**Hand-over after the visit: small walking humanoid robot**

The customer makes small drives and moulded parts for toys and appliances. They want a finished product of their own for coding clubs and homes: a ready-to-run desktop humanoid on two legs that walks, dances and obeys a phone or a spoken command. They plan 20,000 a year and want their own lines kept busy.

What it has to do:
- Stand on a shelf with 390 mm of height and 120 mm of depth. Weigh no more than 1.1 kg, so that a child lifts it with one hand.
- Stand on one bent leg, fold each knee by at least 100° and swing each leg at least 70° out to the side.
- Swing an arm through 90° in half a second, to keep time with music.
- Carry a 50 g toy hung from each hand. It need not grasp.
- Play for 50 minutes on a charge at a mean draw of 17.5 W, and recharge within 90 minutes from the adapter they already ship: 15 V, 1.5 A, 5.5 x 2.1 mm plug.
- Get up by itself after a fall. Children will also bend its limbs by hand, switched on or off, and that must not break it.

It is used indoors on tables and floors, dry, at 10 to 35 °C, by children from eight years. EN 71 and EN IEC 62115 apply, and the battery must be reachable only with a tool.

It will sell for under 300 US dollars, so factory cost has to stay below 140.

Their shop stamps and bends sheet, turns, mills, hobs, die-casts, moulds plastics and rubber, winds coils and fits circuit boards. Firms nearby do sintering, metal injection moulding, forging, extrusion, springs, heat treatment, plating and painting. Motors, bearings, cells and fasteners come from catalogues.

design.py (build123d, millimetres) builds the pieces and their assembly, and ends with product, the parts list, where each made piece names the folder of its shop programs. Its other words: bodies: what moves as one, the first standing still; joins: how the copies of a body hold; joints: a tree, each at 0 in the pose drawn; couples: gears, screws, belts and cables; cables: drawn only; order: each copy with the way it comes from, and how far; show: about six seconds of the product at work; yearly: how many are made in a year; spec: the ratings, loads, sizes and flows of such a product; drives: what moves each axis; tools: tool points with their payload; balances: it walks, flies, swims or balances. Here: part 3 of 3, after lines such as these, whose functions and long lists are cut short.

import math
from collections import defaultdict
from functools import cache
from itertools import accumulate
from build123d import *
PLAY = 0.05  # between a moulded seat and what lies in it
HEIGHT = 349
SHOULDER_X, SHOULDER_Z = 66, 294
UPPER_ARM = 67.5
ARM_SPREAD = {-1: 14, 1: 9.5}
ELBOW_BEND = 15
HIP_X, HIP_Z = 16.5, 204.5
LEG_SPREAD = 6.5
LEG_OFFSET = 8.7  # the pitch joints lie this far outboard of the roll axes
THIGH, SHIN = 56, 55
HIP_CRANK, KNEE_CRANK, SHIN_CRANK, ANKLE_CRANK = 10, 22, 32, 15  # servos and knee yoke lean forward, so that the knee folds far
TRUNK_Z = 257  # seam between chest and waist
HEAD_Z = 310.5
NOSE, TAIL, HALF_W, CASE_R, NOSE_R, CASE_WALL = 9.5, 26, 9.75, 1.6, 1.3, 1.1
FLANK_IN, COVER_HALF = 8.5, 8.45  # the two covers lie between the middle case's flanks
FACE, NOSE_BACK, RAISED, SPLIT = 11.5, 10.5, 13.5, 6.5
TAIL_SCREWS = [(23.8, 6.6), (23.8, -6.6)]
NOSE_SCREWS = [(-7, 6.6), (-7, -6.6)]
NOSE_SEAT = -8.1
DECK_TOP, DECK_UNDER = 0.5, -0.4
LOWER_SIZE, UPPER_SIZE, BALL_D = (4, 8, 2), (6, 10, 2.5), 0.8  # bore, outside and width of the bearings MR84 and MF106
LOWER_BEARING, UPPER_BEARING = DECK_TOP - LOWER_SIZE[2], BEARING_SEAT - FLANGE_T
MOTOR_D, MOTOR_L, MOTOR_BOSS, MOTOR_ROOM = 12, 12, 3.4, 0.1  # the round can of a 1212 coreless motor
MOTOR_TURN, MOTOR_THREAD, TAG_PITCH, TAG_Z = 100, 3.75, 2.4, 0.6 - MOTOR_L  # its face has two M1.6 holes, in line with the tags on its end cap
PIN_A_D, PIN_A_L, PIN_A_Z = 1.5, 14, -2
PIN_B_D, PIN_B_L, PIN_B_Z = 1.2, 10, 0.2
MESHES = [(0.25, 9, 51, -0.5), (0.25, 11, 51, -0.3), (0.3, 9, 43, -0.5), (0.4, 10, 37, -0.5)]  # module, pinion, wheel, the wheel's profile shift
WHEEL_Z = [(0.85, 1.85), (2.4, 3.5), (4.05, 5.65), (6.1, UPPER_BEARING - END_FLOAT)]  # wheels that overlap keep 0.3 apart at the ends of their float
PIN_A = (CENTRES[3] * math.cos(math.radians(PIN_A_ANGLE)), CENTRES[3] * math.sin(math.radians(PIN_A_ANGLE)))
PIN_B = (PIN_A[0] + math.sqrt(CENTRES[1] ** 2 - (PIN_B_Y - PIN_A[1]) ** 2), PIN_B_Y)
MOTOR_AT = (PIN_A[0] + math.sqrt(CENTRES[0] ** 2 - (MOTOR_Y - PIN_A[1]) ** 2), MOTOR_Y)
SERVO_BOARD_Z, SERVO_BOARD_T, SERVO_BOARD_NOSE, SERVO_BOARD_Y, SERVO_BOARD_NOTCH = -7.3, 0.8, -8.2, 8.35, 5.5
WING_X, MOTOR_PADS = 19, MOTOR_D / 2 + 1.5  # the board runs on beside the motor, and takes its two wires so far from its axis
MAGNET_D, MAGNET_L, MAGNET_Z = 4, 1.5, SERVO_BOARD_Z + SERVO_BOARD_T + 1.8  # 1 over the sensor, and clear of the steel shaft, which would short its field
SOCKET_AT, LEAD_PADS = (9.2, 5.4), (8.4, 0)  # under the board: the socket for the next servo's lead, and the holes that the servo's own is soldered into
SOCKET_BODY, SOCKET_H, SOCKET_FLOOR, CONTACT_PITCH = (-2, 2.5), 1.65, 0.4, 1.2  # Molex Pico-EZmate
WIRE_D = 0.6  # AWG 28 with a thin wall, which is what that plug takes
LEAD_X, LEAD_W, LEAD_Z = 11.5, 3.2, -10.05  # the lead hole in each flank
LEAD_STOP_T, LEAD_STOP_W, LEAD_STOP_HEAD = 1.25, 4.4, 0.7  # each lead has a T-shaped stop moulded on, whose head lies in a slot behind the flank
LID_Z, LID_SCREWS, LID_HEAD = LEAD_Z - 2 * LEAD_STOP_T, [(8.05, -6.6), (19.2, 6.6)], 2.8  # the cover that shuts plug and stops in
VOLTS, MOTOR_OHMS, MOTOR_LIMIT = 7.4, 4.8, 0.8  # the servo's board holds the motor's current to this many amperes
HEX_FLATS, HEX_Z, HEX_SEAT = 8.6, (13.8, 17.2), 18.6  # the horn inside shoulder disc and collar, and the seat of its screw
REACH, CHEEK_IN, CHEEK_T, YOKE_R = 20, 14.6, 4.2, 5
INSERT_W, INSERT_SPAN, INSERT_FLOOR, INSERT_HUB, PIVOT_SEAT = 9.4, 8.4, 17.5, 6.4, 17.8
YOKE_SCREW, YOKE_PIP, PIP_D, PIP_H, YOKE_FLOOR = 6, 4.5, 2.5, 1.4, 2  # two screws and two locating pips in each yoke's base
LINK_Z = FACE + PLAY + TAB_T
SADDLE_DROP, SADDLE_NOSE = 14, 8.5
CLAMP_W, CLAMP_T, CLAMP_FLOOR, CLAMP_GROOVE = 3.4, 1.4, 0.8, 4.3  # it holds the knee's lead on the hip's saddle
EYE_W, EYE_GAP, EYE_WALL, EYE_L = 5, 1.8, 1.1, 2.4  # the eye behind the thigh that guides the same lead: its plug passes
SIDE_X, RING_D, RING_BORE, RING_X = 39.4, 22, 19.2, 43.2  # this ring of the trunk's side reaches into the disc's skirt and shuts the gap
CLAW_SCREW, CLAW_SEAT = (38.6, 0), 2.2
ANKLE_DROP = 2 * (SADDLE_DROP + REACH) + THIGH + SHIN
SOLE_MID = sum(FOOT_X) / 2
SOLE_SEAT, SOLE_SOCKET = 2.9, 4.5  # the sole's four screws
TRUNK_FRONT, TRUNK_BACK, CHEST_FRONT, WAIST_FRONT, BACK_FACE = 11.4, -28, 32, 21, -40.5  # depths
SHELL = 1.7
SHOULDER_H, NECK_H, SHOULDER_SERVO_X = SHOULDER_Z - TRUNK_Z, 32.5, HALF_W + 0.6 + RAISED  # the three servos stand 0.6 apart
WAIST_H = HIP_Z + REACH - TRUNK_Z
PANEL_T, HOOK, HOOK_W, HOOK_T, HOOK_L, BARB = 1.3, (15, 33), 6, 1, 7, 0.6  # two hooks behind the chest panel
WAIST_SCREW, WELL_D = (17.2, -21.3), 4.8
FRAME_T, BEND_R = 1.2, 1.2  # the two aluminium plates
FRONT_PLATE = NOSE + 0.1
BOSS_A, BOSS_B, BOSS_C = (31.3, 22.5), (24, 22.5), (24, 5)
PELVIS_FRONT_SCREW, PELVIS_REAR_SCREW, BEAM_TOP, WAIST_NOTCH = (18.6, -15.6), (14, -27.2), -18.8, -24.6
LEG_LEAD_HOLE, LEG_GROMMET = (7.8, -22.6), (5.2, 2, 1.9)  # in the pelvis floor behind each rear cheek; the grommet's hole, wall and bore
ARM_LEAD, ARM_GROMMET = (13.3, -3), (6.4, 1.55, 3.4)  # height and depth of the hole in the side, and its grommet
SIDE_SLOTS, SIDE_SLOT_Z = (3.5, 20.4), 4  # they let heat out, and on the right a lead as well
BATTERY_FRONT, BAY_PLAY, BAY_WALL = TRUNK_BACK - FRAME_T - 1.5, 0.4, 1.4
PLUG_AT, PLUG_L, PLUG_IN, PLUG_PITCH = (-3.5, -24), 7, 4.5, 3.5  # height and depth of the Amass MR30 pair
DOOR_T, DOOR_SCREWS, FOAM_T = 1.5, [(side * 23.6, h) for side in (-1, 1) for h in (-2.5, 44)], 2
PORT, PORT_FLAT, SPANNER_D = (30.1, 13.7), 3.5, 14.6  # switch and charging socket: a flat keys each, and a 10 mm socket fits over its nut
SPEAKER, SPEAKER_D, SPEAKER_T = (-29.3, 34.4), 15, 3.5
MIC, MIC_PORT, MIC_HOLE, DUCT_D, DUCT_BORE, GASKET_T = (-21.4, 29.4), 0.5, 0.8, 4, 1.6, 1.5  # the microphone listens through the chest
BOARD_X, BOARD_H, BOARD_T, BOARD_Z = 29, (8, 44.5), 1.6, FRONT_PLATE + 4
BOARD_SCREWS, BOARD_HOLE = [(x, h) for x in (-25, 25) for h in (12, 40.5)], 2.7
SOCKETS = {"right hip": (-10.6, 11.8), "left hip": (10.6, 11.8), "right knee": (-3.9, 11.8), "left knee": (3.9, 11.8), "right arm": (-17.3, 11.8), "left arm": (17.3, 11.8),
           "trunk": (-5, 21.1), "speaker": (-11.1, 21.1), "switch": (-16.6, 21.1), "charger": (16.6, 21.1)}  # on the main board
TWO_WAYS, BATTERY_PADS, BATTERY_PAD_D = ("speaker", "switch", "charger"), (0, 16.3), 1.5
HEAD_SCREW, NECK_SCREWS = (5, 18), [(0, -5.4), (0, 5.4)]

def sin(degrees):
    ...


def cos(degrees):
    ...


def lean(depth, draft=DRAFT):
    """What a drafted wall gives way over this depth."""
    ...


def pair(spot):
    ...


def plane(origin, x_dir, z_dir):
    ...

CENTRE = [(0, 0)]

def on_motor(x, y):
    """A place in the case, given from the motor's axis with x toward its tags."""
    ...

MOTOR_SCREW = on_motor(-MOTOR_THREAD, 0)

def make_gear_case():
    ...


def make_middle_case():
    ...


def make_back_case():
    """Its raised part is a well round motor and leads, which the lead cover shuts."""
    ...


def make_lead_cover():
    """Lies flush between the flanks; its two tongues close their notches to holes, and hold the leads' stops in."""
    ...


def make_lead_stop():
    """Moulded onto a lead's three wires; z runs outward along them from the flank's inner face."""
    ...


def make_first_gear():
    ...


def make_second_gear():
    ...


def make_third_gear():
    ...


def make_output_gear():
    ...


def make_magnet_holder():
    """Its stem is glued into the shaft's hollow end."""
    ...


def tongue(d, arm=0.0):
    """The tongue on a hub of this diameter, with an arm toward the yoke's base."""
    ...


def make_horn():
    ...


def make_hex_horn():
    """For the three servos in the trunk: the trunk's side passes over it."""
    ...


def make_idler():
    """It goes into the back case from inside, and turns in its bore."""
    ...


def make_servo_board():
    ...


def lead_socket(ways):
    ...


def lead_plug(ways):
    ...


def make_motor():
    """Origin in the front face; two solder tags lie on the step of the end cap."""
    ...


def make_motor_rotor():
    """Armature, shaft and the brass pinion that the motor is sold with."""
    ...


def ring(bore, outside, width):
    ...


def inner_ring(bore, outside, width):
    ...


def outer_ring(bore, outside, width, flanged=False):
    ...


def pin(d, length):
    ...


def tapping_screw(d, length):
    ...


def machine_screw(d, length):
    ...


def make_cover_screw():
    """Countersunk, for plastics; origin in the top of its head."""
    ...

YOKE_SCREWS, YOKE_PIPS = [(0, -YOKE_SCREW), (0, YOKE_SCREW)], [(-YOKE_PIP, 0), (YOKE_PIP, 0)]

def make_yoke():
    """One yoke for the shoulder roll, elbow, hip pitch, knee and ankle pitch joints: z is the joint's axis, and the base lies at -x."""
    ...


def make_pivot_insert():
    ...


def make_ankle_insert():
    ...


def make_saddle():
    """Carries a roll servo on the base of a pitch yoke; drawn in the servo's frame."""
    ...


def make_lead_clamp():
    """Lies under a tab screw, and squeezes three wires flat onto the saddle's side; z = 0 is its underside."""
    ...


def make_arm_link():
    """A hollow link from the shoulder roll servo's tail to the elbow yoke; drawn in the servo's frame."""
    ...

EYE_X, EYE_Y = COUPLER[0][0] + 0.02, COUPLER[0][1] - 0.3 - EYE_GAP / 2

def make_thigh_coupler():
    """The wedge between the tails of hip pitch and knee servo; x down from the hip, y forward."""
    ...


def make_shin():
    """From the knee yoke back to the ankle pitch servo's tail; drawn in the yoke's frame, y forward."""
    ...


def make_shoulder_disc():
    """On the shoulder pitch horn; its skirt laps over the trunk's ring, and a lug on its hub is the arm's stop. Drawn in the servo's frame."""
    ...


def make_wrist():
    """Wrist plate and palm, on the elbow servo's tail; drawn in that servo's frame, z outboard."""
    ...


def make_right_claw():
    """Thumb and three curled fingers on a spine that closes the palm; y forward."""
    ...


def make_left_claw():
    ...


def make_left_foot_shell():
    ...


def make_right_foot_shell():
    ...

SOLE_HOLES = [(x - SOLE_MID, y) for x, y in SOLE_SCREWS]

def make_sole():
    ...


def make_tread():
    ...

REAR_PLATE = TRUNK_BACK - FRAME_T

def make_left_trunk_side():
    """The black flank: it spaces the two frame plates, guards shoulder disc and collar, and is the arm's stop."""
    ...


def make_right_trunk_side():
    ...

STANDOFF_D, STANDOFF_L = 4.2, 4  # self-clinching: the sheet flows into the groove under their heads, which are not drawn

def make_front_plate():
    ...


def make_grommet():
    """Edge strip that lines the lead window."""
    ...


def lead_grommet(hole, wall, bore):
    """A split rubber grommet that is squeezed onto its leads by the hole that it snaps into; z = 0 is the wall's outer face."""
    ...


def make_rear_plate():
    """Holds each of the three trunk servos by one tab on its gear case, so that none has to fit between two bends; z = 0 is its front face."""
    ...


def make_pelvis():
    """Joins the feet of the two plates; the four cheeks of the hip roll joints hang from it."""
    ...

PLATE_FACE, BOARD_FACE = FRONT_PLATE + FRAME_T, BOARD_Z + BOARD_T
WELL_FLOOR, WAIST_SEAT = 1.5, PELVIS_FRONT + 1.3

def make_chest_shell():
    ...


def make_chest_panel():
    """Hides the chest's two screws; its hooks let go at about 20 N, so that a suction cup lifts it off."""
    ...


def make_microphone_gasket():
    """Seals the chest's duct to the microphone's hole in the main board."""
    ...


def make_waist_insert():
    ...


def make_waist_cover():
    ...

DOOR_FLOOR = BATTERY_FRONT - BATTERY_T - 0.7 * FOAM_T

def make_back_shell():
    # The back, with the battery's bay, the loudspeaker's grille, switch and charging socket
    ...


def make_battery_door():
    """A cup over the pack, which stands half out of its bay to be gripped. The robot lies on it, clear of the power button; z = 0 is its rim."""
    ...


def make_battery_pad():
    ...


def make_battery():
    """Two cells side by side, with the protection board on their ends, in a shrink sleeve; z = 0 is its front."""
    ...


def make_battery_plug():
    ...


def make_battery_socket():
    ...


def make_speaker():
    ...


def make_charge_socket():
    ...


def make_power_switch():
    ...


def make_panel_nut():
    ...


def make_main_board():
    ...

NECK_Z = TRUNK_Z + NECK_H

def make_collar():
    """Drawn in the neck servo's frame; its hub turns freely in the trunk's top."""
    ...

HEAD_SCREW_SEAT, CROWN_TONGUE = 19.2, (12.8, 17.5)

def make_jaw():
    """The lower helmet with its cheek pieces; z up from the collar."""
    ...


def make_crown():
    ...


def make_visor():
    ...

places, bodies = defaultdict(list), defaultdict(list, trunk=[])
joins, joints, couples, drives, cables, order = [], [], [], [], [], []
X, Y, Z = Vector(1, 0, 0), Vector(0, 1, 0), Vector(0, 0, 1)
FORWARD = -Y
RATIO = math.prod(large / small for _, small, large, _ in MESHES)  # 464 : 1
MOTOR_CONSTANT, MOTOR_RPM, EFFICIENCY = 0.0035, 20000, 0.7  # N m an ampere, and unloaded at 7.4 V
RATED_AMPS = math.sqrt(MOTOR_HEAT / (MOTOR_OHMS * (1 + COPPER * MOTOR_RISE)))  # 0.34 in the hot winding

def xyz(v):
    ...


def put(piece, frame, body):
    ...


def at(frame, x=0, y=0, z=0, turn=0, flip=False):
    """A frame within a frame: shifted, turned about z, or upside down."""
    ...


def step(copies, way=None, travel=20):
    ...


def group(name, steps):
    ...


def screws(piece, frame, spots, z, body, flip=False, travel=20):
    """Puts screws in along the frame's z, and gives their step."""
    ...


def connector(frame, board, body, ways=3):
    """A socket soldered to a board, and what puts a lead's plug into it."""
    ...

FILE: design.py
OWN, NEXT = 0, 1  # a servo's own lead, and the next servo's: their stops lie one on the other in the flank


def lead_level(lead):
    return LEAD_Z - (lead + 0.5) * LEAD_STOP_T

class Servo:
    """One servo with its joint. case: its frame; tongue: the way that its horn's tongue runs; leads: the way that the flank faces by which its leads leave.

    Its own lead is soldered to its board. last: it ends a chain, and no other lead is plugged into it.
    """

    def __init__(self, name, case, tongue, leads, case_body, horn_body, case_moves, axis, swing, idler=True, last=False):
        self.name, self.case, self.body, self.horn_body = name, case, case_body, horn_body
        self.output, self.flank = plane(case.origin, tongue, case.z_dir), math.copysign(1, case.y_dir.dot(leads))
        up, shafts = case.z_dir, [MOTOR_AT, PIN_A, PIN_B, PIN_A, (0, 0)]
        turns = [math.degrees(math.atan2(tongue.dot(case.y_dir), tongue.dot(case.x_dir)))]
        for stage in (3, 2, 1, 0):
            (_, small, large, _), (x0, y0), (x1, y1) = MESHES[stage], shafts[stage + 1], shafts[stage]
            toward = math.degrees(math.atan2(y1 - y0, x1 - x0))
            turns.insert(0, toward + 180 - (180 - (toward - turns[0]) * large) / small)
        names = [f"{name} {part}" for part in ("motor", "gear 1", "gear 2", "gear 3")]
        train = [put(piece, at(case, *shafts[k], DECK_UNDER * (k == 0), turns[k]), names[k]) for k, piece in enumerate(("Motor rotor", "First gear", "Second gear", "Third gear"))]
        train.append(shaft := put("Output gear", self.output, horn_body))
        middle, top, back = (put(piece, case, case_body) for piece in ("Middle case", "Gear case", "Back case"))
        motor = put("Motor", at(case, *MOTOR_AT, DECK_UNDER, MOTOR_TURN), case_body)
        lower, upper = ([put(f"{kind} outer ring", at(case, z=z), case_body), put(f"{kind} inner ring", at(case, z=z), horn_body)] for kind, z in (("Bearing", LOWER_BEARING), ("Flanged bearing", UPPER_BEARING)))
        pins = [put("Long gear pin", at(case, *PIN_A, PIN_A_Z), case_body), put("Short gear pin", at(case, *PIN_B, PIN_B_Z), case_body)]
        holder, magnet = put("Magnet holder", case, horn_body), put("Sensor magnet", at(case, z=MAGNET_Z), horn_body)
        board, horn = put("Servo board", at(case, z=SERVO_BOARD_Z), case_body), put("Horn" if idler else "Hex horn", self.output, horn_body)
        socket, self.plug = connector(at(case, *SOCKET_AT, SERVO_BOARD_Z, -90, True), board, case_body)
        joins.extend([[lower[0], middle, "press"], [upper[0], top, "press"], [horn, shaft, "press"], [holder, shaft, "glue"], [magnet, holder, "glue"], [board, middle, "press"]])
        if idler:
            back = group(f"{name} back case", [step(back), step(put("Idler", at(self.output, flip=True), horn_body), up)])
        # Gears and pins are packed with an extreme-pressure synthetic grease before the gear case goes on.
        steps = [step(middle), step(lower, up), step(pins, up), step([motor, train[0]], -up), screws("Motor screw", case, [MOTOR_SCREW], DECK_TOP, case_body), *(step(gear, up) for gear in train[1:]),
                 step(group(f"{name} gear case", [step(top), step(upper, -up)]), up), step(horn, up), step(holder, -up), step(magnet, -up),
                 step(group(f"{name} board", [step(board), step(socket, -up)]), -up),
                 step(back, -up), screws("Case screw", case, NOSE_SCREWS, NOSE_SEAT, case_body, True, 25), self.lead_stop(OWN)]
        self.unit = group(f"{name} servo", steps + self.cover() if last else steps)
        on, moves = (horn_body, case_body) if case_moves else (case_body, horn_body)
        joints.append({"name": name, "type": "hinge", "on": on, "moves": moves, "at": xyz(case.origin), "axis": xyz(axis), "range": swing})
        sense, drive = round(axis.dot(up)) * (-1 if case_moves else 1), name
        for stage in (3, 2, 1, 0):
            joints.append({"name": names[stage], "type": "hinge", "on": case_body, "moves": names[stage], "at": xyz(case.from_local_coords((*shafts[stage], WHEEL_Z[stage][0]))), "axis": xyz(up)})
            couples.append({"follows": names[stage], "drive": drive, "ratio": -sense * MESHES[stage][2] / MESHES[stage][1], "between": [train[stage], train[stage + 1]]})
            sense, drive = 1, names[stage]
        rated, peak = (math.floor(100 * amps * MOTOR_CONSTANT * RATIO * EFFICIENCY) / 100 for amps in (RATED_AMPS, MOTOR_LIMIT))
        drives.append({"joint": name, "by": [motor, train[0]], "rated": rated, "peak": peak, "speed": round(6 * MOTOR_RPM / RATIO, -1), "brake": False})

    def lead_stop(self, lead):
        frame = plane(self.spot(LEAD_X, self.flank * (FLANK_IN + 0.1), lead_level(lead)), self.case.x_dir, self.case.y_dir * self.flank)
        return step(put("Lead stop", frame, self.body), -self.case.z_dir, 10)

    def cover(self):
        return [step(put("Lead cover", self.case, self.body), -self.case.z_dir, 10), screws("Cover screw", self.case, LID_SCREWS, -RAISED, self.body, True, 10)]

    def plug_next(self):
        """The next servo's lead is plugged in and shut in, before a cheek goes over the cover."""
        return [self.plug(), self.lead_stop(NEXT), *self.cover()]

    def tail_screws(self, top=LINK_Z, under=LINK_Z, under_spots=TAIL_SCREWS):
        return [screws("Tab screw", self.case, spots, side * z, self.body, side < 0, 15) for side, z, spots in ((1, top, TAIL_SCREWS), (-1, under, under_spots)) if z]

    def yoke(self):
        """The yoke that straddles this servo, and the steps that screw it onto its link."""
        base = plane(self.output.origin, self.output.y_dir, self.output.x_dir)
        return [step(put("Yoke", self.output, self.horn_body), base.z_dir), screws("Link screw", base, YOKE_SCREWS, YOKE_FLOOR - REACH, self.horn_body)]

    def pivots(self, insert="Pivot insert"):
        steps = []
        for screw, frame in (("Horn screw", self.output), ("Link screw", at(self.output, flip=True))):
            steps += [step(put(insert, frame, self.horn_body), frame.z_dir, 10), screws(screw, frame, CENTRE, PIVOT_SEAT, self.horn_body, travel=10)]
        return steps

    def spot(self, x, y, z):
        return self.case.from_local_coords((x, y, z))


def forward_by(way, angle):
    return way * cos(angle) + FORWARD * sin(angle)


def build_leg(side, name):
    out, down = X * side * cos(LEG_SPREAD) + Z * sin(LEG_SPREAD), X * side * sin(LEG_SPREAD) - Z * cos(LEG_SPREAD)
    hip, thigh, shin, ankle, foot = (f"{name} {link}" for link in ("hip", "thigh", "shin", "ankle", "foot"))
    hip_at = Vector(side * HIP_X, 0, HIP_Z)
    pitch_at = hip_at + down * (SADDLE_DROP + REACH) + out * LEG_OFFSET
    knee_at, ankle_at, foot_at = pitch_at + down * THIGH, pitch_at + down * (THIGH + SHIN), hip_at + down * ANKLE_DROP
    ahead, spread = out * -side, FORWARD * side  # axes that swing a limb forward, and outward
    hip_roll = Servo(f"{name} hip roll", plane(hip_at, out, FORWARD), -Z, down, hip, "trunk", True, spread, [-10 - LEG_SPREAD, 80 - LEG_SPREAD])
    hip_pitch = Servo(f"{name} hip pitch", plane(pitch_at, forward_by(down, HIP_CRANK), out), down, Y, thigh, hip, True, ahead, [-90, 90], last=True)
    knee = Servo(f"{name} knee", plane(knee_at, forward_by(-down, KNEE_CRANK), out), -forward_by(down, SHIN_CRANK), Y, thigh, shin, False, -ahead, [0, 120])
    ankle_pitch = Servo(f"{name} ankle pitch", plane(ankle_at, forward_by(-down, ANKLE_CRANK), out), -down, Y, shin, ankle, False, ahead, [-70, 70])
    ankle_roll = Servo(f"{name} ankle roll", plane(foot_at, out, FORWARD), Z, -down, ankle, foot, False, spread, [LEG_SPREAD - 25, LEG_SPREAD + 25], last=True)

    def saddled(roll, pitch, toward, under_spots=TAIL_SCREWS):
        saddle = put("Saddle", plane(roll.case.origin, out, toward.cross(out)), roll.body)
        slid_on = {**step(saddle), "path": [xyz(out * 3 + toward * 0.1), xyz(toward * 30)]}
        return group(f"{roll.body} unit", [step(roll.unit), slid_on, *roll.tail_screws(under_spots=under_spots), *pitch.yoke()])

    # The lower screw behind the hip roll servo also holds the clamp on the knee's lead.
    upper_spot, clamp_spot = sorted(TAIL_SCREWS, key=lambda place: place[1] * hip_roll.flank)
    clamp = [step(put("Lead clamp", at(hip_roll.case, *clamp_spot, -LINK_Z, 90 * hip_roll.flank, True), hip), Y, 10),
             screws("Clamp screw", hip_roll.case, [clamp_spot], -LINK_Z - CLAMP_FLOOR, hip, True, 15)]
    coupler = put("Thigh coupler", plane(pitch_at, down, down.cross(FORWARD)), thigh)
    thigh_unit = group(f"{thigh} unit", [step(coupler), step(hip_pitch.unit, -hip_pitch.case.x_dir), *hip_pitch.tail_screws(), step(knee.unit, -knee.case.x_dir), *knee.tail_screws()])
    shin_link = put("Shin", plane(knee_at, knee.output.x_dir, FORWARD.cross(down)), shin)
    shin_unit = group(f"{shin} unit", [step(shin_link), step(ankle_pitch.unit, -ankle_pitch.case.x_dir), *ankle_pitch.tail_screws(), *knee.yoke()])
    floor = plane((foot_at.X, 0, 0), X, Z)
    shell, sole_frame = put(f"{name.capitalize()} foot shell", floor, foot), at(floor, side * SOLE_MID)
    sole, tread = put("Sole", sole_frame, foot), put("Tread", sole_frame, foot)
    joins.append([tread, sole, "glue"])
    foot_unit = group(f"{foot} unit", [step(shell), step(sole, -Z), screws("Long screw", sole_frame, SOLE_HOLES, SOLE_SEAT, foot, True), step(tread, -Z)])
    servos = [hip_roll, hip_pitch, knee, ankle_pitch, ankle_roll]
    unit = group(f"{name} leg", [step(saddled(hip_roll, hip_pitch, down, [upper_spot])), step(thigh_unit, down, 30), *hip_pitch.pivots(), *hip_roll.plug_next(), *clamp,
                                 *knee.plug_next(), step(shin_unit, -knee.output.x_dir, 30), *knee.pivots(),
                                 *ankle_pitch.plug_next(), step(saddled(ankle_roll, ankle_pitch, -down), down, 30), *ankle_pitch.pivots(),
                                 step(foot_unit, -Z, 30), *ankle_roll.pivots("Ankle insert")])
    return unit, servos


def build_arm(side, name):
    angle = ARM_SPREAD[side]
    out, down = X * side * cos(angle) + Z * sin(angle), X * side * sin(angle) - Z * cos(angle)
    shoulder, upper, fore = f"{name} shoulder", f"{name} upper arm", f"{name} forearm"
    roll_at = Vector(side * SHOULDER_X, 0, SHOULDER_Z)
    pitch = Servo(f"{name} shoulder pitch", plane((side * SHOULDER_SERVO_X, 0, SHOULDER_Z), Y, X * side), Z, -Z, "trunk", shoulder, False, -X, [-120, 120], False, side > 0)
    roll = Servo(f"{name} shoulder roll", plane(roll_at, down, FORWARD), X * side, -out, upper, shoulder, True, FORWARD * side, [-angle, 170 - angle])
    elbow = Servo(f"{name} elbow", plane(roll_at + down * UPPER_ARM, forward_by(down, ELBOW_BEND), out), down, Y, fore, upper, True, out * -side, [-100 - ELBOW_BEND, 100 - ELBOW_BEND], last=True)
    claw = put(f"{name.capitalize()} claw", elbow.case, fore)
    claw_screw = screws("Link screw", elbow.case, [CLAW_SCREW], CLAW_SEAT, fore, True)
    fore_unit = group(f"{fore} unit", [step(put("Wrist", elbow.case, fore)), step(claw, -out), claw_screw, step(elbow.unit, -elbow.case.x_dir), *elbow.tail_screws()])
    unit = group(f"{name} arm", [step(put("Arm link", roll.case, upper)), step(roll.unit, -down), *roll.tail_screws(), *elbow.yoke(), step(fore_unit, down, 30), *elbow.pivots(), *roll.plug_next()])
    return unit, [pitch, roll, elbow]


SIDES = {-1: "right", 1: "left"}  # the robot's own
TRUNK = plane((0, 0, TRUNK_Z), X, FORWARD)
neck = Servo("neck", plane((0, 0, NECK_Z), Y, Z), X, -X, "trunk", "head", False, Z, [-90, 90], False)
legs = {side: build_leg(side, name) for side, name in SIDES.items()}
arms = {side: build_arm(side, name) for side, name in SIDES.items()}


def build_trunk():
    fixed = lambda piece, z=0, x=0, h=0, flip=False: put(piece, at(TRUNK, x, h, z, flip=flip), "trunk")
    from_front = lambda piece, spots, z: screws(piece, TRUNK, spots, z, "trunk", travel=30)
    from_behind = lambda piece, spots, z: screws(piece, TRUNK, spots, z, "trunk", True, 30)
    tab = FACE + FRAME_T
    steps = [step(fixed("Rear plate", TRUNK_BACK))]
    for servo in (neck, arms[-1][1][0], arms[1][1][0]):
        plugged = servo.plug_next() if servo is not arms[1][1][0] else []
        steps += [step(group(f"{servo.name} unit", [step(servo.unit), *plugged, *servo.tail_screws(0, FACE)]), FORWARD, 45), *servo.tail_screws(tab, 0)]
    steps += [step(fixed(f"{name.capitalize()} trunk side"), X * side, 45) for side, name in SIDES.items()]
    steps += [step(fixed("Pelvis"), FORWARD, 55), from_behind("Long screw", pair(BOSS_A) + pair(PELVIS_REAR_SCREW), REAR_PLATE)]
    plate, standoffs = fixed("Front plate", FRONT_PLATE), [fixed("Standoff", FRONT_PLATE, x, h) for x, h in BOARD_SCREWS]
    joins.extend([s, plate, "press"] for s in standoffs)
    board, gasket = fixed("Main board", BOARD_Z), fixed("Microphone gasket", BOARD_FACE, *MIC)
    sockets, plugs = zip(*(connector(at(TRUNK, *place, BOARD_FACE, -90), board, "trunk", 2 if name in TWO_WAYS else 3) for name, place in SOCKETS.items()))
    joins.append([gasket, board, "glue"])
    steps += [step(group("front plate", [step(plate), step(standoffs, Y, 10), step(fixed("Grommet", FRONT_PLATE), FORWARD, 10)]), FORWARD), from_front("Long screw", pair(BOSS_A) + pair(BOSS_C) + pair(PELVIS_FRONT_SCREW), PLATE_FACE),
              step(group("main board", [step(board), step([*sockets, gasket], FORWARD)]), FORWARD), from_front("Board screw", BOARD_SCREWS, BOARD_Z + BOARD_T)]
    for side in SIDES:
        pitch, roll, _ = arms[side][1]
        steps += [step(put("Shoulder disc", pitch.output, pitch.horn_body), X * side), screws("Horn screw", pitch.output, CENTRE, HEX_SEAT, pitch.horn_body), *roll.yoke()]
    for side in SIDES:
        (leg, (hip_roll, *_)), (arm, (_, roll, _)) = legs[side], arms[side]
        leg_grommet = put("Leg grommet", plane(TRUNK.from_local_coords((side * LEG_LEAD_HOLE[0], WAIST_H, LEG_LEAD_HOLE[1])), X, -Z), "trunk")
        arm_grommet = put("Arm grommet", plane(TRUNK.from_local_coords((side * (SIDE_X - lean(ARM_LEAD[1] - TRUNK_BACK)), *ARM_LEAD)), Y, X * side), "trunk")
        steps += [step(leg, -Z, 30), *hip_roll.pivots(), step(leg_grommet, -Z, 6), step(arm, X * side, 30), *roll.pivots(), step(arm_grommet, X * side, 6)]
    back, speaker = fixed("Back shell"), fixed("Loudspeaker", BACK_FACE + SHELL, *SPEAKER)
    ports = [fixed(piece, BACK_FACE, *spot_, True) for piece, spot_ in zip(("Power switch", "Charging socket"), pair(PORT))]
    nuts = [fixed("Panel nut", BACK_FACE + SHELL, *spot_) for spot_ in pair(PORT)]
    # The back goes on while chest and battery bay are open: its leads are passed through the tunnel, and all leads are plugged into the main board.
    steps += [step(group("back", [step(back), step(speaker, FORWARD), step(ports, Y), step(nuts, FORWARD)]), Y, 30), from_behind("Long screw", pair(BOSS_B) + pair(BOSS_C), REAR_PLATE - WELL_FLOOR),
              *(plug() for plug in plugs)]
    for shell, trim, face, spots, seat, join in (("Waist cover", "Waist insert", WAIST_FRONT, WAIST_SCREW, WAIST_SEAT, "glue"),
                                                 ("Chest shell", "Chest panel", CHEST_FRONT, BOSS_B, PLATE_FACE + WELL_FLOOR, "snap")):
        cover, black = fixed(shell), fixed(trim, face - PANEL_T)
        joins.append([black, cover, join])
        steps += [step(cover, FORWARD, 60), from_front("Long screw", pair(spots), seat), step(black, FORWARD)]
    door, foam, pack = fixed("Battery door", BACK_FACE), fixed("Battery pad", DOOR_FLOOR), fixed("Battery", BATTERY_FRONT)
    plug, socket = (put(piece, plane(TRUNK.from_local_coords((0, *PLUG_AT)), X, Z), "trunk") for piece in ("Battery plug", "Battery socket"))
    joins.extend([[speaker, back, "glue"], [foam, door, "glue"]])
    joins.append([plug, socket, "press"])  # the plug holds by its sprung contacts
    steps += [step(group("battery", [step(pack), step(plug, FORWARD), step(socket, Z)]), Y, 45),
              step(group("door", [step(door), step(foam, FORWARD)]), Y), from_behind("Link screw", DOOR_SCREWS, BACK_FACE - DOOR_T)]
    head = plane((0, 0, HEAD_Z), X, Z)
    facing_back = plane(head.origin, -X, Y)
    steps += [step(put("Collar", neck.output, "head"), Z), screws("Horn screw", neck.output, CENTRE, HEX_SEAT, "head"), step(put("Jaw", head, "head"), Z),
              screws("Link screw", head, NECK_SCREWS, YOKE_FLOOR, "head", travel=30), step(put("Visor", head, "head"), Z, 30), step(put("Crown", head, "head"), Z),
              screws("Link screw", facing_back, pair(HEAD_SCREW), HEAD_SCREW_SEAT, "head")]
    order.extend(steps)


build_trunk()


# ---- Cables ----
MOTOR_WIRE_D, BATTERY_WIRE_D = 0.5, 2  # AWG 30, and AWG 18 in silicone
WRAP_D, RIB_D, RIB_PITCH = ARM_GROMMET[2], 1.5, 2.3  # the spiral wrap on the arms' leads
WIRE_BEND = 1.85  # a little over three diameters
BLACK_LEAD, RED_LEAD = "black rubber", "red rubber"
POLES, TWISTS = (-1, 0, 1), (0, 60, -60, 120, -120, 180)  # ground, supply and data, in pitches from a plug's middle; degrees by which a lead may turn between its ends


def stop(body, frame, place, way, flat=None):
    """A point of a cable and its heading, given in a frame; flat: the step from wire to wire where they lie side by side."""
    turn = lambda v: frame.x_dir * v[0] + frame.y_dir * v[1] + frame.z_dir * v[2]
    return [body, xyz(frame.from_local_coords(place)), xyz(turn(way).normalized()), *([turn(flat)] if flat else [])]


def backward(stops):
    return [[body, place, [-c for c in way], *flat] for body, place, way, *flat in reversed(stops)]


def cable(stops, d=WIRE_D, finish=BLACK_LEAD):
    cables.append({"d": d, "finish": finish, "through": stops})


def bundle(stops, twist):
    """Three wires that lie against each other round the line given; they turn about it by so many degrees, but not where they are held flat."""
    spans = list(zip(stops, [stops[0], *stops]))
    free = [here is not before and not (here[3:] and before[3:]) for here, before in spans]
    across, rings = Vector(1, 2, 3), []
    for ((body, place, way, *flat), before), count in zip(spans, accumulate(free)):
        way, last, turn = Vector(way), Vector(before[2]), twist * count / sum(free)
        if (pivot := last.cross(way)).length > 1e-3:
            across = across.rotate(Axis((0, 0, 0), pivot), last.get_angle(way))
        across = (across - way * across.dot(way)).normalized()
        wires = [(across * cos(a + turn) + way.cross(across) * sin(a + turn)) * WIRE_D / math.sqrt(3) for a in (0, 120, 240)]
        for pitch in flat:
            ranks = sorted(range(3), key=lambda k: wires[k].dot(pitch))
            wires = [pitch * (ranks.index(k) - 1) for k in range(3)]
        rings.append([[body, xyz(Vector(place) + wire), xyz(way)] for wire in wires])
    return list(zip(*rings))


def bus_lead(stops, start, end):
    """A lead wired pin to pin; start and end are the runs of ground, supply and data from its plug and from its solder holes."""
    pole = lambda runs, point: min(range(3), key=lambda k: math.dist(runs[k][-1][1], point[1]))
    lays = (bundle(stops, twist) for twist in TWISTS)
    for wire in next(lay for lay in lays if all(pole(start, wire[0]) == pole(end, wire[-1]) for wire in lay)):
        k = pole(start, wire[0])
        cable([*start[k][:-1], *wire, *backward(end[k][:-1])])


def bent(body, frame, corners, r=WIRE_BEND):
    """The points of a wire that runs straight between bends of this radius."""
    corners = [Vector(corner) for corner in corners]
    ways = [(b - a).normalized() for a, b in zip(corners, corners[1:])]
    points = [(corners[0], ways[0])]
    for corner, before, after in zip(corners[1:], ways, ways[1:]):
        angle, inward = before.get_angle(after), (after - before * after.dot(before)).normalized()
        centre, steps = corner - before * r * sin(angle / 2) / cos(angle / 2) + inward * r, math.ceil(angle / 23)
        turns = [k * angle / steps for k in range(steps + 1)]
        points += [(centre + (before * sin(t) - inward * cos(t)) * r, before * cos(t) + inward * sin(t)) for t in turns]
    points.append((corners[-1], ways[-1]))
    return [stop(body, frame, tuple(place), tuple(way)) for (place, way), (following, _) in zip(points, [*points[1:], (X * HEIGHT, X)]) if (following - place).length > 0.1]


def in_trunk(side, *stops):
    return [stop("trunk", TRUNK, *((side * x, h, z) for x, h, z in point)) for point in stops]


def on_servo(servo, *stops):
    """Points in a servo's frame; y counts toward the flank by which its leads leave."""
    return [stop(servo.body, servo.case, *((x, servo.flank * y, z) for x, y, z in point)) for point in stops]


WIRE_LIFT = (SOCKET_FLOOR + SOCKET_H) / 2
SIDE_BY_SIDE = (WIRE_D, 0, 0)


def out_of(servo, lead, back=False):
    """A lead's runs of ground, supply and data from solder holes or plug to its stop in the flank, and the point where it is outside; back: it turns to the servo's back there."""
    level, outside, runs = lead_level(lead), HALF_W + back * (WIRE_BEND + (lead == OWN) * (WIRE_D + PLAY)), []
    for k in POLES if lead == OWN else reversed(POLES):  # the socket lies under the board, so its pins count the other way
        gathered, last = SOCKET_AT[0] + k * WIRE_D, LEAD_X + k * WIRE_D
        if lead == OWN:
            x, y = LEAD_PADS[0] + k * CONTACT_PITCH, LEAD_PADS[1]
            corners = [(x, y, SERVO_BOARD_Z), (x, y, level)]
        else:
            x, y, z = SOCKET_AT[0] + k * CONTACT_PITCH, SOCKET_AT[1] - SOCKET_BODY[1], SERVO_BOARD_Z - WIRE_LIFT
            corners = [(x, y, z), (x, y - WIRE_BEND, z), (x if servo.flank > 0 else gathered, y - WIRE_BEND, z - 2 * WIRE_BEND - 0.15)]
        if servo.flank > 0:
            corners += [(x, 3.85 - 0.2 * k, corners[-1][2]), (last, 6.8 - 0.2 * k, level)]
        else:  # between the idler's step and the motor's can
            corners += [(gathered, 0.2 * k - 3.6, corners[-1][2]), (last, 0.2 * k - 6.9, level)]
        corners += [(last, servo.flank * outside, level), *[(last, servo.flank * outside, -CHEEK_IN)] * back]
        runs.append(bent(servo.body, servo.case, corners))
    return runs, on_servo(servo, ((LEAD_X, outside, -CHEEK_IN if back else level), (0, 0, -1) if back else (0, 1, 0), SIDE_BY_SIDE))


def chain(source, stops, servo, back=False):
    """A servo's own lead, from its plug: that is in a socket of the main board, or comes out of the servo before it."""
    (start, first), (end, last) = source, out_of(servo, OWN, back)
    bus_lead([*first, *stops, *backward(last)], start, end)


def off_board(name, window_x, dx=0.0, window_h=4.2):
    """From a plug on the main board, down over its edge and back through the front plate's window."""
    x, h = SOCKETS[name]
    flat = None if name in TWO_WAYS else (CONTACT_PITCH, 0, 0)
    stops = [((0.5 * (x + dx + window_x), BOARD_H[0] + 2.5, BOARD_FACE + 3), (0.06 * (window_x - x), -1, 0))] * (h > BOARD_H[0] + 8)
    return [stop("trunk", TRUNK, (x + dx, h - SOCKET_BODY[1], BOARD_FACE + WIRE_LIFT), (0, -1, 0.1), flat),
            *in_trunk(1, *stops, ((window_x, window_h, PLATE_FACE), (0.08 * (window_x - x - dx), -0.1, -1)))]


def main_board(name, window_x):
    return [off_board(name, window_x, k * CONTACT_PITCH)[:1] for k in POLES], off_board(name, window_x)


def wire_motor(servo):
    for side, finish in ((1, RED_LEAD), (-1, BLACK_LEAD)):
        y, z = side * TAG_PITCH / 2, DECK_UNDER + TAG_Z
        cable(bent(servo.body, servo.case, [(*on_motor(MOTOR_D / 2 - 0.4, y), z), (*on_motor(MOTOR_PADS, y), z), (*on_motor(MOTOR_PADS, y), SERVO_BOARD_Z)]), MOTOR_WIRE_D, finish)


def wire_leg(side, name):
    """Two chains feed a leg, one from the hip and one from the knee. Each lead is held at both sides of a joint, and has a bight behind it."""
    hip_roll, hip_pitch, knee, ankle_pitch, ankle_roll = legs[side][1]
    x, z = LEG_LEAD_HOLE

    def down_the_pelvis(window_x, apart):
        """The two leads lie flat on each other in the grommet."""
        tray, row = WAIST_H + 8.5 - apart, z + apart * WIRE_D / 2
        return in_trunk(side, ((window_x - 0.6, -6, 0), (-0.2, -1, -0.3)), ((4 - apart, tray + 6, -4), (-0.3, -1, -0.5)), ((3.6 - apart, tray + 1, -11), (0.1, -0.2, -1)),
                        ((x - 2, tray, z + 4), (0.5, -0.4, -1)), ((x, WAIST_H + 3.5, row), (0, -1, 0), SIDE_BY_SIDE), ((x, WAIST_H - 1, row), (0, -1, 0), SIDE_BY_SIDE))

    chain(main_board(f"{name} hip", side * 10.4), down_the_pelvis(10.4, -1) + on_servo(hip_roll, ((-4, -4, -27), (0.6, 1, -0.1)), ((7.5, 9.5, -23), (1, 0.9, 0.7))), hip_roll, True)
    # The hip pitch servo's lead has bight enough to pass round that servo's nose until the thigh meets the pelvis.
    chain(out_of(hip_roll, NEXT, True), on_servo(hip_roll, ((7.5, 12.4, -19), (-1, 0.3, -0.5)), ((-3, 13, -26), (-1, 0.3, -0.6)), ((-8, 21, -31), (0, 1, -0.2)))
          + on_servo(hip_pitch, ((4, 25, -15), (1, -0.4, 0.25))), hip_pitch)
    clamped, flat = (TAIL_SCREWS[0][1] + CLAMP_GROOVE, -LINK_Z - WIRE_D / 2), (0, WIRE_D, 0)
    coupler = plane(hip_pitch.case.origin, hip_pitch.output.x_dir, hip_pitch.output.x_dir.cross(FORWARD))
    # The knee's lead has bight enough between clamp and eye to pass round the hip servo's nose until the thigh meets its yoke.
    chain(main_board(f"{name} knee", side * 8), down_the_pelvis(8, 1)
          + on_servo(hip_roll, ((1, -8, -27), (1, 0.7, -0.8)), ((11, 4, -27), (0.5, 1, 1)), ((20.5, *clamped), (1, 0, 0), flat), ((25.8, *clamped), (1, 0, 0), flat),
                     ((29.7, 12.3, -16.4), (0.1, 0.6, -1)), ((24.5, 25, -34), (-0.25, 1, -0.35)))
          + [stop(hip_pitch.body, coupler, (x, y, 0), way, *rest) for x, y, way, *rest in ((18, -23, (0.7, 1, 0)), (EYE_X + EYE_L / 2, EYE_Y - 0.2, (1, 0.2, 0), (0, 0, WIRE_D)))]
          + on_servo(knee, ((16.5, 15, -8), (-1, 0.1, -0.7))), knee)
    chain(out_of(knee, NEXT), on_servo(knee, ((6, 18, -10), (-1, 0.7, 0.2))) + on_servo(ankle_pitch, ((19, 16, -10), (-1, -0.4, -0.2))), ankle_pitch)
    chain(out_of(ankle_pitch, NEXT), on_servo(ankle_pitch, ((16, 16.5, -7), (0.7, 0.7, 1)), ((14, 24, 0), (-1, 0.5, 0.3)))
          + on_servo(ankle_roll, ((-5, 13, -26), (0.55, -0.1, 1)), ((5, 12.4, -21), (1, 0, 0.2))), ankle_roll, True)


def ribs(stops):
    """The turns of a spiral wrap round the line given."""
    line = Edge.make_spline([Vector(place) for _, place, _ in stops], [Vector(way) for _, _, way in stops])
    count, r, points = round(4 * line.length / RIB_PITCH), WRAP_D / 2 - 0.3, []
    for k in range(2, count + 1):
        way = line % (k / count)
        across = way.cross(Z).normalized()
        out = across * cos(90 * k) + way.cross(across) * sin(90 * k)
        points.append([stops[0][0], xyz(line @ (k / count) + out * r), xyz((way.cross(out) * 2 * math.pi * r + way * RIB_PITCH).normalized())])
    return points


def wire_arm(side, name):
    """The grommet grips the wrap, and all the slack that the shoulder needs hangs in it behind the upper arm."""
    _, roll, elbow = arms[side][1]
    h, z = ARM_LEAD
    inside = in_trunk(side, ((16, 9, 2), (0.7, 0.8, -0.8)), ((27, h, z), (1, 0.1, -0.1)))
    shown = in_trunk(side, ((SIDE_X + 1.4, h, z), (1, -0.1, -0.05)), ((48, 10.2, -5.2), (1, -0.6, -0.55)), ((55, 7, -11.5), (0.9, -0.15, -1)), ((60.5, 7.6, -19.5), (0.6, 0.2, -1)))
    wrap = [*in_trunk(side, ((SIDE_X - 5, h, z), (1, 0, 0))), *shown,
            *on_servo(roll, ((26.5, -1, -38.5), (-0.6, -0.5, -0.7)), ((13.4, -5.3, -43), (-1.1, 0, 0.1)), ((3.4, -1.3, -35), (-0.3, 0.6, 1)), ((8.6, 7.4, -22.6), (0.65, 0.6, 0.65)))]
    cable(wrap, WRAP_D)
    cable(wrap[:2] + ribs(shown), RIB_D)
    chain(main_board(f"{name} arm", side * 12.2), inside + wrap, roll, True)
    chain(out_of(roll, NEXT, True), on_servo(roll, ((17, 7.5, -19.5), (1, -0.7, -0.2)), ((30, 1, -22), (1, 0, 0)), ((41, 4, -29), (1, 0.3, -0.6))), elbow)


def wire_trunk():
    """One chain feeds the right shoulder pitch, the neck and the left shoulder pitch. Its first lead runs up the outside of the right flank."""
    right, left, (low, high) = arms[-1][1][0], arms[1][1][0], SIDE_SLOTS
    chain(main_board("trunk", -6), in_trunk(-1, ((13, 7.5, 4), (1, 0.5, -0.3)), ((23, 10, 2), (1, 0.1, 0.1)), ((31.5, low + 0.6, SIDE_SLOT_Z), (1, -0.5, 0)), ((36.5, low, SIDE_SLOT_Z), (1, 0.35, 0)),
                                            ((41.6, 10, SIDE_SLOT_Z), (0.1, 1, 0)), ((42.1, high - 4.6, SIDE_SLOT_Z), (0, 1, 0)), ((37.5, high, SIDE_SLOT_Z), (-1, 0, 0)),
                                            ((31, high - 1.6, SIDE_SLOT_Z), (-1, -0.3, 0)), ((19, 17.5, 2), (-1, 0.1, -0.6)), ((14, 20.5, -7), (-0.2, 0.7, -1))), right)
    chain(out_of(right, NEXT), in_trunk(-1, ((11.8, 22.5, -16.2), (0.3, -0.6, -1)), ((16, 19.7, -20.1), (1, -0.3, 0.1)), ((20.1, 20.1, -14.8), (-0.2, 0.3, 1))), neck)
    chain(out_of(neck, NEXT), in_trunk(-1, ((14, 16.5, -11.5), (0, -1, 0))) + in_trunk(1, ((0, 12, -11.5), (1, 0, 0))), left)
    (x, h), (plug_h, plug_z), bend = BATTERY_PADS, PLUG_AT, 3.25 * BATTERY_WIRE_D
    for pole, d, finish in ((-1, BATTERY_WIRE_D, BLACK_LEAD), (0, BATTERY_WIRE_D, RED_LEAD), (1, WIRE_D, "white rubber")):  # minus, plus and thermistor
        # The loop lets pack and plug come out of the back before they are parted.
        loop = [((h, BOARD_Z), (0, -1)), ((h - bend, FRONT_PLATE - 4), (-1, 0)), ((-8, FRONT_PLATE - 4), (-1, 0)), ((-8 - bend, -1), (0, -1)), ((-8, -1 - bend), (1, 0)),
                ((7, plug_z + 2 * bend), (1, -0.1)), ((7 + bend, plug_z + bend), (0, -1)), ((plug_h + PLUG_IN + 4, plug_z), (-1, 0))]
        tail = [((plug_h - PLUG_L, plug_z), (-1, 0)), ((plug_h - PLUG_L - bend, BATTERY_FRONT), (0, -1))]
        for run in (loop, tail):
            cable(in_trunk(1, *(((x + pole * PLUG_PITCH, *place), (0, *way)) for place, way in run)), d, finish)
    for pole, finish in ((1, RED_LEAD), (-1, BLACK_LEAD)):
        for side, name, deep in ((-1, "switch", 14), (1, "charger", 13)):
            cable([*off_board(name, side * 12.4 + 0.5 * pole, pole * CONTACT_PITCH / 2, 3.2),
                   *in_trunk(side, ((20 + 0.5 * side * pole, 10.4, 0), (1, 0.5, -0.8)), ((PORT[0] + 1.8 * side * pole, PORT[1], BACK_FACE + deep), (0, 0, -1)))], WIRE_D, finish)
        x = 36 + 0.4 * pole
        cable([*off_board("speaker", -7.8 + 0.5 * pole, pole * CONTACT_PITCH / 2),
               *in_trunk(-1, ((18 - 0.5 * pole, 11.6, 1), (1, 0.3, -0.7)), ((x - 1, 15, -18), (0.3, 0.2, -1)), ((x, 20.5, -31), (0, 1, -0.6)),
                         ((1.2 * pole - SPEAKER[0] + 2, SPEAKER[1] - 5.6, BACK_FACE + SHELL + 2.2), (-0.4, 1, -0.6)))], WIRE_D, finish)


for servo in (neck, *(s for limbs in (legs, arms) for _, servos in limbs.values() for s in servos)):
    wire_motor(servo)
for side, name in SIDES.items():
    wire_leg(side, name)
    wire_arm(side, name)
wire_trunk()


def copies(piece, part):
    return [place * part for place in places[piece]]


if __name__ == "__main__":
    assembly = Compound(children=[
        *copies("Rear plate", make_rear_plate()),  # Rear plate
        *copies("Front plate", make_front_plate()),  # Front plate
        *copies("Pelvis", make_pelvis()),  # Pelvis
        *copies("Left trunk side", make_left_trunk_side()),  # Left trunk side
        *copies("Right trunk side", make_right_trunk_side()),  # Right trunk side
        *copies("Chest shell", make_chest_shell()),  # Chest shell
        *copies("Chest panel", make_chest_panel()),  # Chest panel
        *copies("Waist cover", make_waist_cover()),  # Waist cover
        *copies("Waist insert", make_waist_insert()),  # Waist insert
        *copies("Back shell", make_back_shell()),  # Back shell
        *copies("Battery door", make_battery_door()),  # Battery door
        *copies("Battery pad", make_battery_pad()),  # Battery pad

        *copies("Microphone gasket", make_microphone_gasket()),  # Microphone gasket
        *copies("Main board", make_main_board()),  # Main board
        *copies("Collar", make_collar()),  # Collar
        *copies("Jaw", make_jaw()),  # Jaw
        *copies("Crown", make_crown()),  # Crown
        *copies("Visor", make_visor()),  # Visor
        *copies("Gear case", make_gear_case()),  # Gear case
        *copies("Middle case", make_middle_case()),  # Middle case
        *copies("Back case", make_back_case()),  # Back case
        *copies("Lead cover", make_lead_cover()),  # Lead cover
        *copies("First gear", make_first_gear()),  # First gear
        *copies("Second gear", make_second_gear()),  # Second gear
        *copies("Third gear", make_third_gear()),  # Third gear
        *copies("Output gear", make_output_gear()),  # Output gear
        *copies("Magnet holder", make_magnet_holder()),  # Magnet holder
        *copies("Servo board", make_servo_board()),  # Servo board
        *copies("Horn", make_horn()),  # Horn
        *copies("Hex horn", make_hex_horn()),  # Hex horn
        *copies("Idler", make_idler()),  # Idler
        *copies("Yoke", make_yoke()),  # Yoke
        *copies("Pivot insert", make_pivot_insert()),  # Pivot insert
        *copies("Ankle insert", make_ankle_insert()),  # Ankle insert
        *copies("Shoulder disc", make_shoulder_disc()),  # Shoulder disc
        *copies("Arm link", make_arm_link()),  # Arm link
        *copies("Wrist", make_wrist()),  # Wrist
        *copies("Right claw", make_right_claw()),  # Right claw
        *copies("Left claw", make_left_claw()),  # Left claw
        *copies("Saddle", make_saddle()),  # Saddle
        *copies("Lead clamp", make_lead_clamp()),  # Lead clamp
        *copies("Thigh coupler", make_thigh_coupler()),  # Thigh coupler
        *copies("Shin", make_shin()),  # Shin
        *copies("Right foot shell", make_right_foot_shell()),  # Right foot shell
        *copies("Left foot shell", make_left_foot_shell()),  # Left foot shell
        *copies("Sole", make_sole()),  # Sole
        *copies("Tread", make_tread()),  # Tread
        *copies("Motor", make_motor()),  # Motor
        *copies("Motor rotor", make_motor_rotor()),  # Motor rotor
        *copies("Bearing outer ring", outer_ring(*LOWER_SIZE)),  # Bearing outer ring
        *copies("Bearing inner ring", inner_ring(*LOWER_SIZE)),  # Bearing inner ring
        *copies("Flanged bearing outer ring", outer_ring(*UPPER_SIZE, flanged=True)),  # Flanged bearing outer ring
        *copies("Flanged bearing inner ring", inner_ring(*UPPER_SIZE)),  # Flanged bearing inner ring
        *copies("Long gear pin", pin(PIN_A_D, PIN_A_L)),  # Long gear pin
        *copies("Short gear pin", pin(PIN_B_D, PIN_B_L)),  # Short gear pin
        *copies("Sensor magnet", pin(MAGNET_D, MAGNET_L)),  # Sensor magnet
        *copies("Battery", make_battery()),  # Battery
        *copies("Battery plug", make_battery_plug()),  # Battery plug
        *copies("Battery socket", make_battery_socket()),  # Battery socket
        *copies("Bus socket", lead_socket(3)),  # Bus socket
        *copies("Bus plug", lead_plug(3)),  # Bus plug
        *copies("Lead socket", lead_socket(2)),  # Lead socket
        *copies("Lead plug", lead_plug(2)),  # Lead plug
        *copies("Grommet", make_grommet()),  # Grommet
        *copies("Arm grommet", lead_grommet(*ARM_GROMMET)),  # Arm grommet
        *copies("Leg grommet", lead_grommet(*LEG_GROMMET)),  # Leg grommet
        *copies("Lead stop", make_lead_stop()),  # Lead stop
        *copies("Loudspeaker", make_speaker()),  # Loudspeaker
        *copies("Power switch", make_power_switch()),  # Power switch
        *copies("Charging socket", make_charge_socket()),  # Charging socket
        *copies("Panel nut", make_panel_nut()),  # Panel nut
        *copies("Standoff", ring(2.5, STANDOFF_D, STANDOFF_L)),  # Standoff
        *copies("Case screw", tapping_screw(1.6, 18)),  # Case screw
        *copies("Tab screw", tapping_screw(1.6, 10)),  # Tab screw
        *copies("Clamp screw", tapping_screw(1.6, 12)),  # Clamp screw
        *copies("Cover screw", make_cover_screw()),  # Cover screw
        *copies("Motor screw", machine_screw(1.6, 2.5)),  # Motor screw
        *copies("Link screw", tapping_screw(2, 6)),  # Link screw
        *copies("Long screw", tapping_screw(2, 8)),  # Long screw
        *copies("Horn screw", machine_screw(2, 6)),  # Horn screw
        *copies("Board screw", machine_screw(2.5, 5)),  # Board screw
    ])

NYLON, SKIN, GEAR_STEEL, CASE_STEEL = "PA6-GF30", "PC-ABS", "alloy steel 42CrMo4", "case-hardening steel 16MnCr5"
WHITE, BLACK, SCREW = "#e9e9eb plastic", "#2b2b2a plastic", "blackened steel"
MADE = {
    "Rear plate": ("aluminium 5052-H32", "anodised aluminium"),
    "Front plate": ("aluminium 5052-H32", "anodised aluminium"),
    "Pelvis": (NYLON, WHITE),
    "Left trunk side": (NYLON, BLACK),
    "Right trunk side": (NYLON, BLACK),
    "Chest shell": (SKIN, WHITE),
    "Chest panel": ("ABS", BLACK),
    "Waist cover": (SKIN, WHITE),
    "Waist insert": ("ABS", BLACK),
    "Back shell": (SKIN, WHITE),
    "Battery door": (SKIN, WHITE),
    "Battery pad": ("foam", "black foam"),
    "Microphone gasket": ("foam", "black foam"),
    "Main board": ("FR4", "green"),
    "Collar": (NYLON, BLACK),
    "Jaw": (SKIN, WHITE),
    "Crown": (SKIN, WHITE),
    "Visor": ("PC", "#08080a plastic"),
    "Gear case": (NYLON, BLACK),
    "Middle case": (NYLON, BLACK),
    "Back case": (NYLON, BLACK),
    "Lead cover": (NYLON, BLACK),
    "First gear": (GEAR_STEEL, "steel"),
    "Second gear": (CASE_STEEL, "steel"),
    "Third gear": (CASE_STEEL, "steel"),
    "Output gear": (CASE_STEEL, "steel"),
    "Magnet holder": ("ABS", BLACK),
    "Servo board": ("FR4", "green"),
    "Horn": ("zinc", "zinc"),
    "Hex horn": ("zinc", "zinc"),
    "Idler": ("acetal (POM)", "#c4c5c8 plastic"),
    "Yoke": (NYLON, WHITE),
    "Pivot insert": (NYLON, BLACK),
    "Ankle insert": (NYLON, BLACK),
    "Shoulder disc": (NYLON, BLACK),
    "Arm link": (NYLON, BLACK),
    "Wrist": (SKIN, WHITE),
    "Right claw": (NYLON, BLACK),
    "Left claw": (NYLON, BLACK),
    "Saddle": (NYLON, BLACK),
    "Lead clamp": (NYLON, BLACK),
    "Thigh coupler": (NYLON, BLACK),
    "Shin": (NYLON, BLACK),
    "Right foot shell": (NYLON, WHITE),
    "Left foot shell": (NYLON, WHITE),
    "Sole": ("ABS", BLACK),
    "Tread": ("rubber NBR", "black rubber"),
}
MOTOR, BEARING, FLANGED_BEARING = "coreless DC motor 1212, 7.4 V 2.8 W, 4.8 ohm, 20000 rpm, with brass pinion", "ball bearing MR84, 4 x 8 x 2", "flanged ball bearing MF106, 6 x 10 x 2.5"
BOUGHT = {
    "Motor": {"bought": MOTOR, "material": "steel", "finish": "zinc steel", "grams": 5,
              "threads": [{"male": False, "d": 1.6, "pitch": 0.35, "from": [x, y, 0], "to": [x, y, -2.2]} for x, y in pair((MOTOR_THREAD, 0))]},
    "Motor rotor": {"bought": MOTOR, "material": "brass", "finish": "brass", "grams": 1.2},
    "Bearing outer ring": {"bought": BEARING, "material": "steel", "finish": "steel", "grams": 0.25},
    "Bearing inner ring": {"bought": BEARING, "material": "steel", "finish": "steel", "grams": 0.15},
    "Flanged bearing outer ring": {"bought": FLANGED_BEARING, "material": "steel", "finish": "steel", "grams": 0.4},
    "Flanged bearing inner ring": {"bought": FLANGED_BEARING, "material": "steel", "finish": "steel", "grams": 0.25},
    "Long gear pin": {"bought": "hardened and ground dowel pin ISO 8734, 1.5 x 14", "material": "steel", "finish": "steel", "grams": 0.19},
    "Short gear pin": {"bought": "hardened and ground needle pin, 1.2 x 10", "material": "steel", "finish": "steel", "grams": 0.09},
    "Sensor magnet": {"bought": "MAGNET 4x1.5"},  # magnetised across its diameter
    "Battery": {"bought": "lithium-ion battery pack 2S 18650, 7.4 V 2500 mAh 15 A, in a shrink sleeve, with protection board and thermistor", "finish": "black plastic", "grams": 92},
    "Battery plug": {"bought": "MR30 power plug, 3 poles, 15 A", "finish": "#e0b020 plastic", "grams": 1},
    "Battery socket": {"bought": "MR30 power socket, 3 poles, 15 A", "finish": "#e0b020 plastic", "grams": 1},
    **{f"{kind} {half}": {"bought": f"Molex Pico-EZmate {half}, {ways} ways, 2.5 A", "finish": finish, "grams": 0.03}
       for kind, ways in (("Bus", 3), ("Lead", 2)) for half, finish in (("socket", "black plastic"), ("plug", "black plastic"))},
    "Grommet": {"bought": "rubber edge grommet strip for 1.2 mm sheet", "material": "rubber", "finish": "black rubber", "grams": 0.4},
    "Arm grommet": {"bought": "split rubber strain-relief grommet, 6.4 mm hole, 1.6 mm wall", "material": "rubber", "finish": "black rubber", "grams": 0.15},
    "Leg grommet": {"bought": "split rubber strain-relief grommet, 5.2 mm hole, 2 mm wall", "material": "rubber", "finish": "black rubber", "grams": 0.1},
    "Lead stop": {"bought": "moulded-on strain relief of a ready-made 3-wire lead", "material": "PVC", "finish": "black rubber", "grams": 0.01},
    "Loudspeaker": {"bought": "loudspeaker 15 mm 8 ohm 0.8 W", "finish": "black plastic", "grams": 1.5},
    "Power switch": {"bought": "latching push button switch 8 mm with a flat, 24 V 0.5 A", "finish": "black plastic", "grams": 2.5, "threads": [{"male": True, "d": 8, "pitch": 1, "from": [0, 0, 0], "to": [0, 0, -9]}]},
    "Charging socket": {"bought": "DC panel socket 5.5 x 2.1, M8x1 with a flat, 24 V 3 A", "finish": "black plastic", "grams": 2.5, "threads": [{"male": True, "d": 8, "pitch": 1, "from": [0, 0, 0], "to": [0, 0, -8]}]},
    "Panel nut": {"bought": "panel nut M8x1, 10 across flats", "material": "brass", "finish": "nickel", "grams": 0.6, "threads": [{"male": False, "d": 8, "pitch": 1, "from": [0, 0, 0], "to": [0, 0, 2]}]},
    "Standoff": {"bought": "STANDOFF M2.5x4"},
    "Case screw": {"bought": "TAPPING 1.6x18", "finish": SCREW},
    "Tab screw": {"bought": "TAPPING 1.6x10", "finish": SCREW},
    "Clamp screw": {"bought": "TAPPING 1.6x12", "finish": SCREW},
    "Cover screw": {"bought": "countersunk thread-forming screw for plastics, 1.6 x 5", "material": "steel", "finish": SCREW, "grams": 0.08,
                    "threads": [{"male": True, "d": 1.6, "pitch": -0.67, "from": [0, 0, -0.65], "to": [0, 0, -5]}]},
    "Link screw": {"bought": "TAPPING 2x6", "finish": SCREW},
    "Long screw": {"bought": "TAPPING 2x8", "finish": SCREW},
    # These three run in metal threads and come with a locking patch
    "Motor screw": {"bought": "ISO7045 M1.6x2.5"},
    "Horn screw": {"bought": "ISO7045 M2x6", "finish": SCREW},
    "Board screw": {"bought": "ISO7045 M2.5x5"},
}


def both(**values):
    """The same joint values for both limbs."""
    return {f"{name} {joint.replace('_', ' ')}": value for name in SIDES.values() for joint, value in values.items()}


SWAY, CROUCH = 16, 25  # degrees: the roll that carries the weight over one foot, and the bend that shortens that leg by 10 mm


def leg_pose(name, roll, thigh, knee):
    """A leg with its sole level."""
    return {f"{name} {joint}": value for joint, value in {"hip roll": roll, "hip pitch": thigh, "knee": knee, "ankle pitch": knee - thigh, "ankle roll": -roll}.items()}


def stride(lifted, standing):
    """One step of a march: the weight crosses to the standing foot before the other is lifted, and the arms swing against the legs."""
    sway = {**leg_pose(standing, -SWAY, CROUCH, 2 * CROUCH), **leg_pose(lifted, SWAY, 0, 0)}
    swing = {f"{lifted} shoulder pitch": -35, f"{lifted} elbow": 15, f"{standing} shoulder pitch": 45, f"{standing} elbow": 55}
    return [{"move": {**sway, **both(shoulder_roll=10), "neck": 0}, "seconds": 0.7},
            {"move": {**leg_pose(lifted, SWAY - 4, 50, 85), **swing}, "seconds": 0.5},
            {"move": {**sway, **both(shoulder_pitch=0, elbow=0)}, "seconds": 0.5},
            {"move": {**leg_pose(standing, 0, 0, 0), **leg_pose(lifted, 0, 0, 0), **both(shoulder_roll=0)}, "seconds": 0.65}]


product = {
    "name": "FF Nova desktop humanoid robot",
    "yearly": 20000,
    "pieces": {**{name: {"folder": name.lower().replace(" ", "_"), "material": material, "finish": finish} for name, (material, finish) in MADE.items()}, **BOUGHT},
    "bodies": dict(bodies),
    "joins": joins,
    "joints": joints,
    "couples": couples,
    "drives": drives,
    "tools": [{"on": f"{name.capitalize()} claw-1", "at": xyz(arms[side][1][2].spot(47, 0, -2)), "payload_kg": 0.05} for side, name in SIDES.items()],
    "balances": True,
    # Rails:
    #   pack, 7.4 V, 15 A: battery, by its MR30 plug and two AWG 18 wires to J1, through the 15 A fuse F1; the third pole brings its thermistor to the charger
    #   servo, 7.4 V, 14 A: the pack rail through transistors Q1 and Q2, which the rear switch (two wires to J9) turns on; it is also the stop button
    #   input, 15 V, 1.5 A: adapter, from the charging socket by two wires to J11; charger U7, alone behind its blocking diode D1 and woken through R11, gives the pack 8.4 V at 2.3 A, between 0 and 40 C
    #   logic, 3.3 V, 2 A: regulator U2, on the servo rail through D3, for controller U1, inertial sensor U3, microphone U6 and amplifier U4 (two wires from J10 to the loudspeaker)
    # Each motor hangs by two wires on the 5 A bridge Q1 to Q4 of its servo's board, which a shunt holds to 0.8 A: all seventeen take 13.6 A at the most.
    #   That board also carries the angle sensor U1, which is read over its serial pins, so that the magnet may stand at any angle
    #   Its controller reckons the winding's heat from the shunt at every current, and cuts back to the rated 0.34 A as that reaches a rise of 65 K
    #   When a load drives the joint backward it halves the limit, so that the teeth bear no more than the peak torque
    # Seven chains of three-wire leads (ground, servo rail, data). Each servo's lead is soldered to its board, pin to pin, and its keyed plug goes into the servo before it:
    #   J2, J3: hip roll, hip pitch; J4, J5: shoulder roll, elbow; J6, J7: knee, ankle pitch, ankle roll; J8: right shoulder pitch, neck, left shoulder pitch
    #   Plugs and wires bear 2.5 A, and a chain takes 2.4 A at the most. The resettable 3 A fuses F2 to F8 are there for a shorted lead
    "cables": cables,
    "order": order,
    "show": [
        {"move": {"right shoulder roll": 110, "right elbow": 55, "left shoulder pitch": 70, "left elbow": 40, "neck": -50}, "seconds": 0.9},
        {"move": {**both(shoulder_roll=30, shoulder_pitch=0, elbow=-10), "neck": 50}, "seconds": 0.7},
        *stride("right", "left"), *stride("left", "right")],
    "spec": {"grams": 940, "size": [None, None, HEIGHT], "volts": VOLTS, "watts": 17.5, "run_hours": 0.83,
             "loads": [{"joint": "left knee", "newton_metres": 0.37}]},  # the whole weight on one bent knee
}
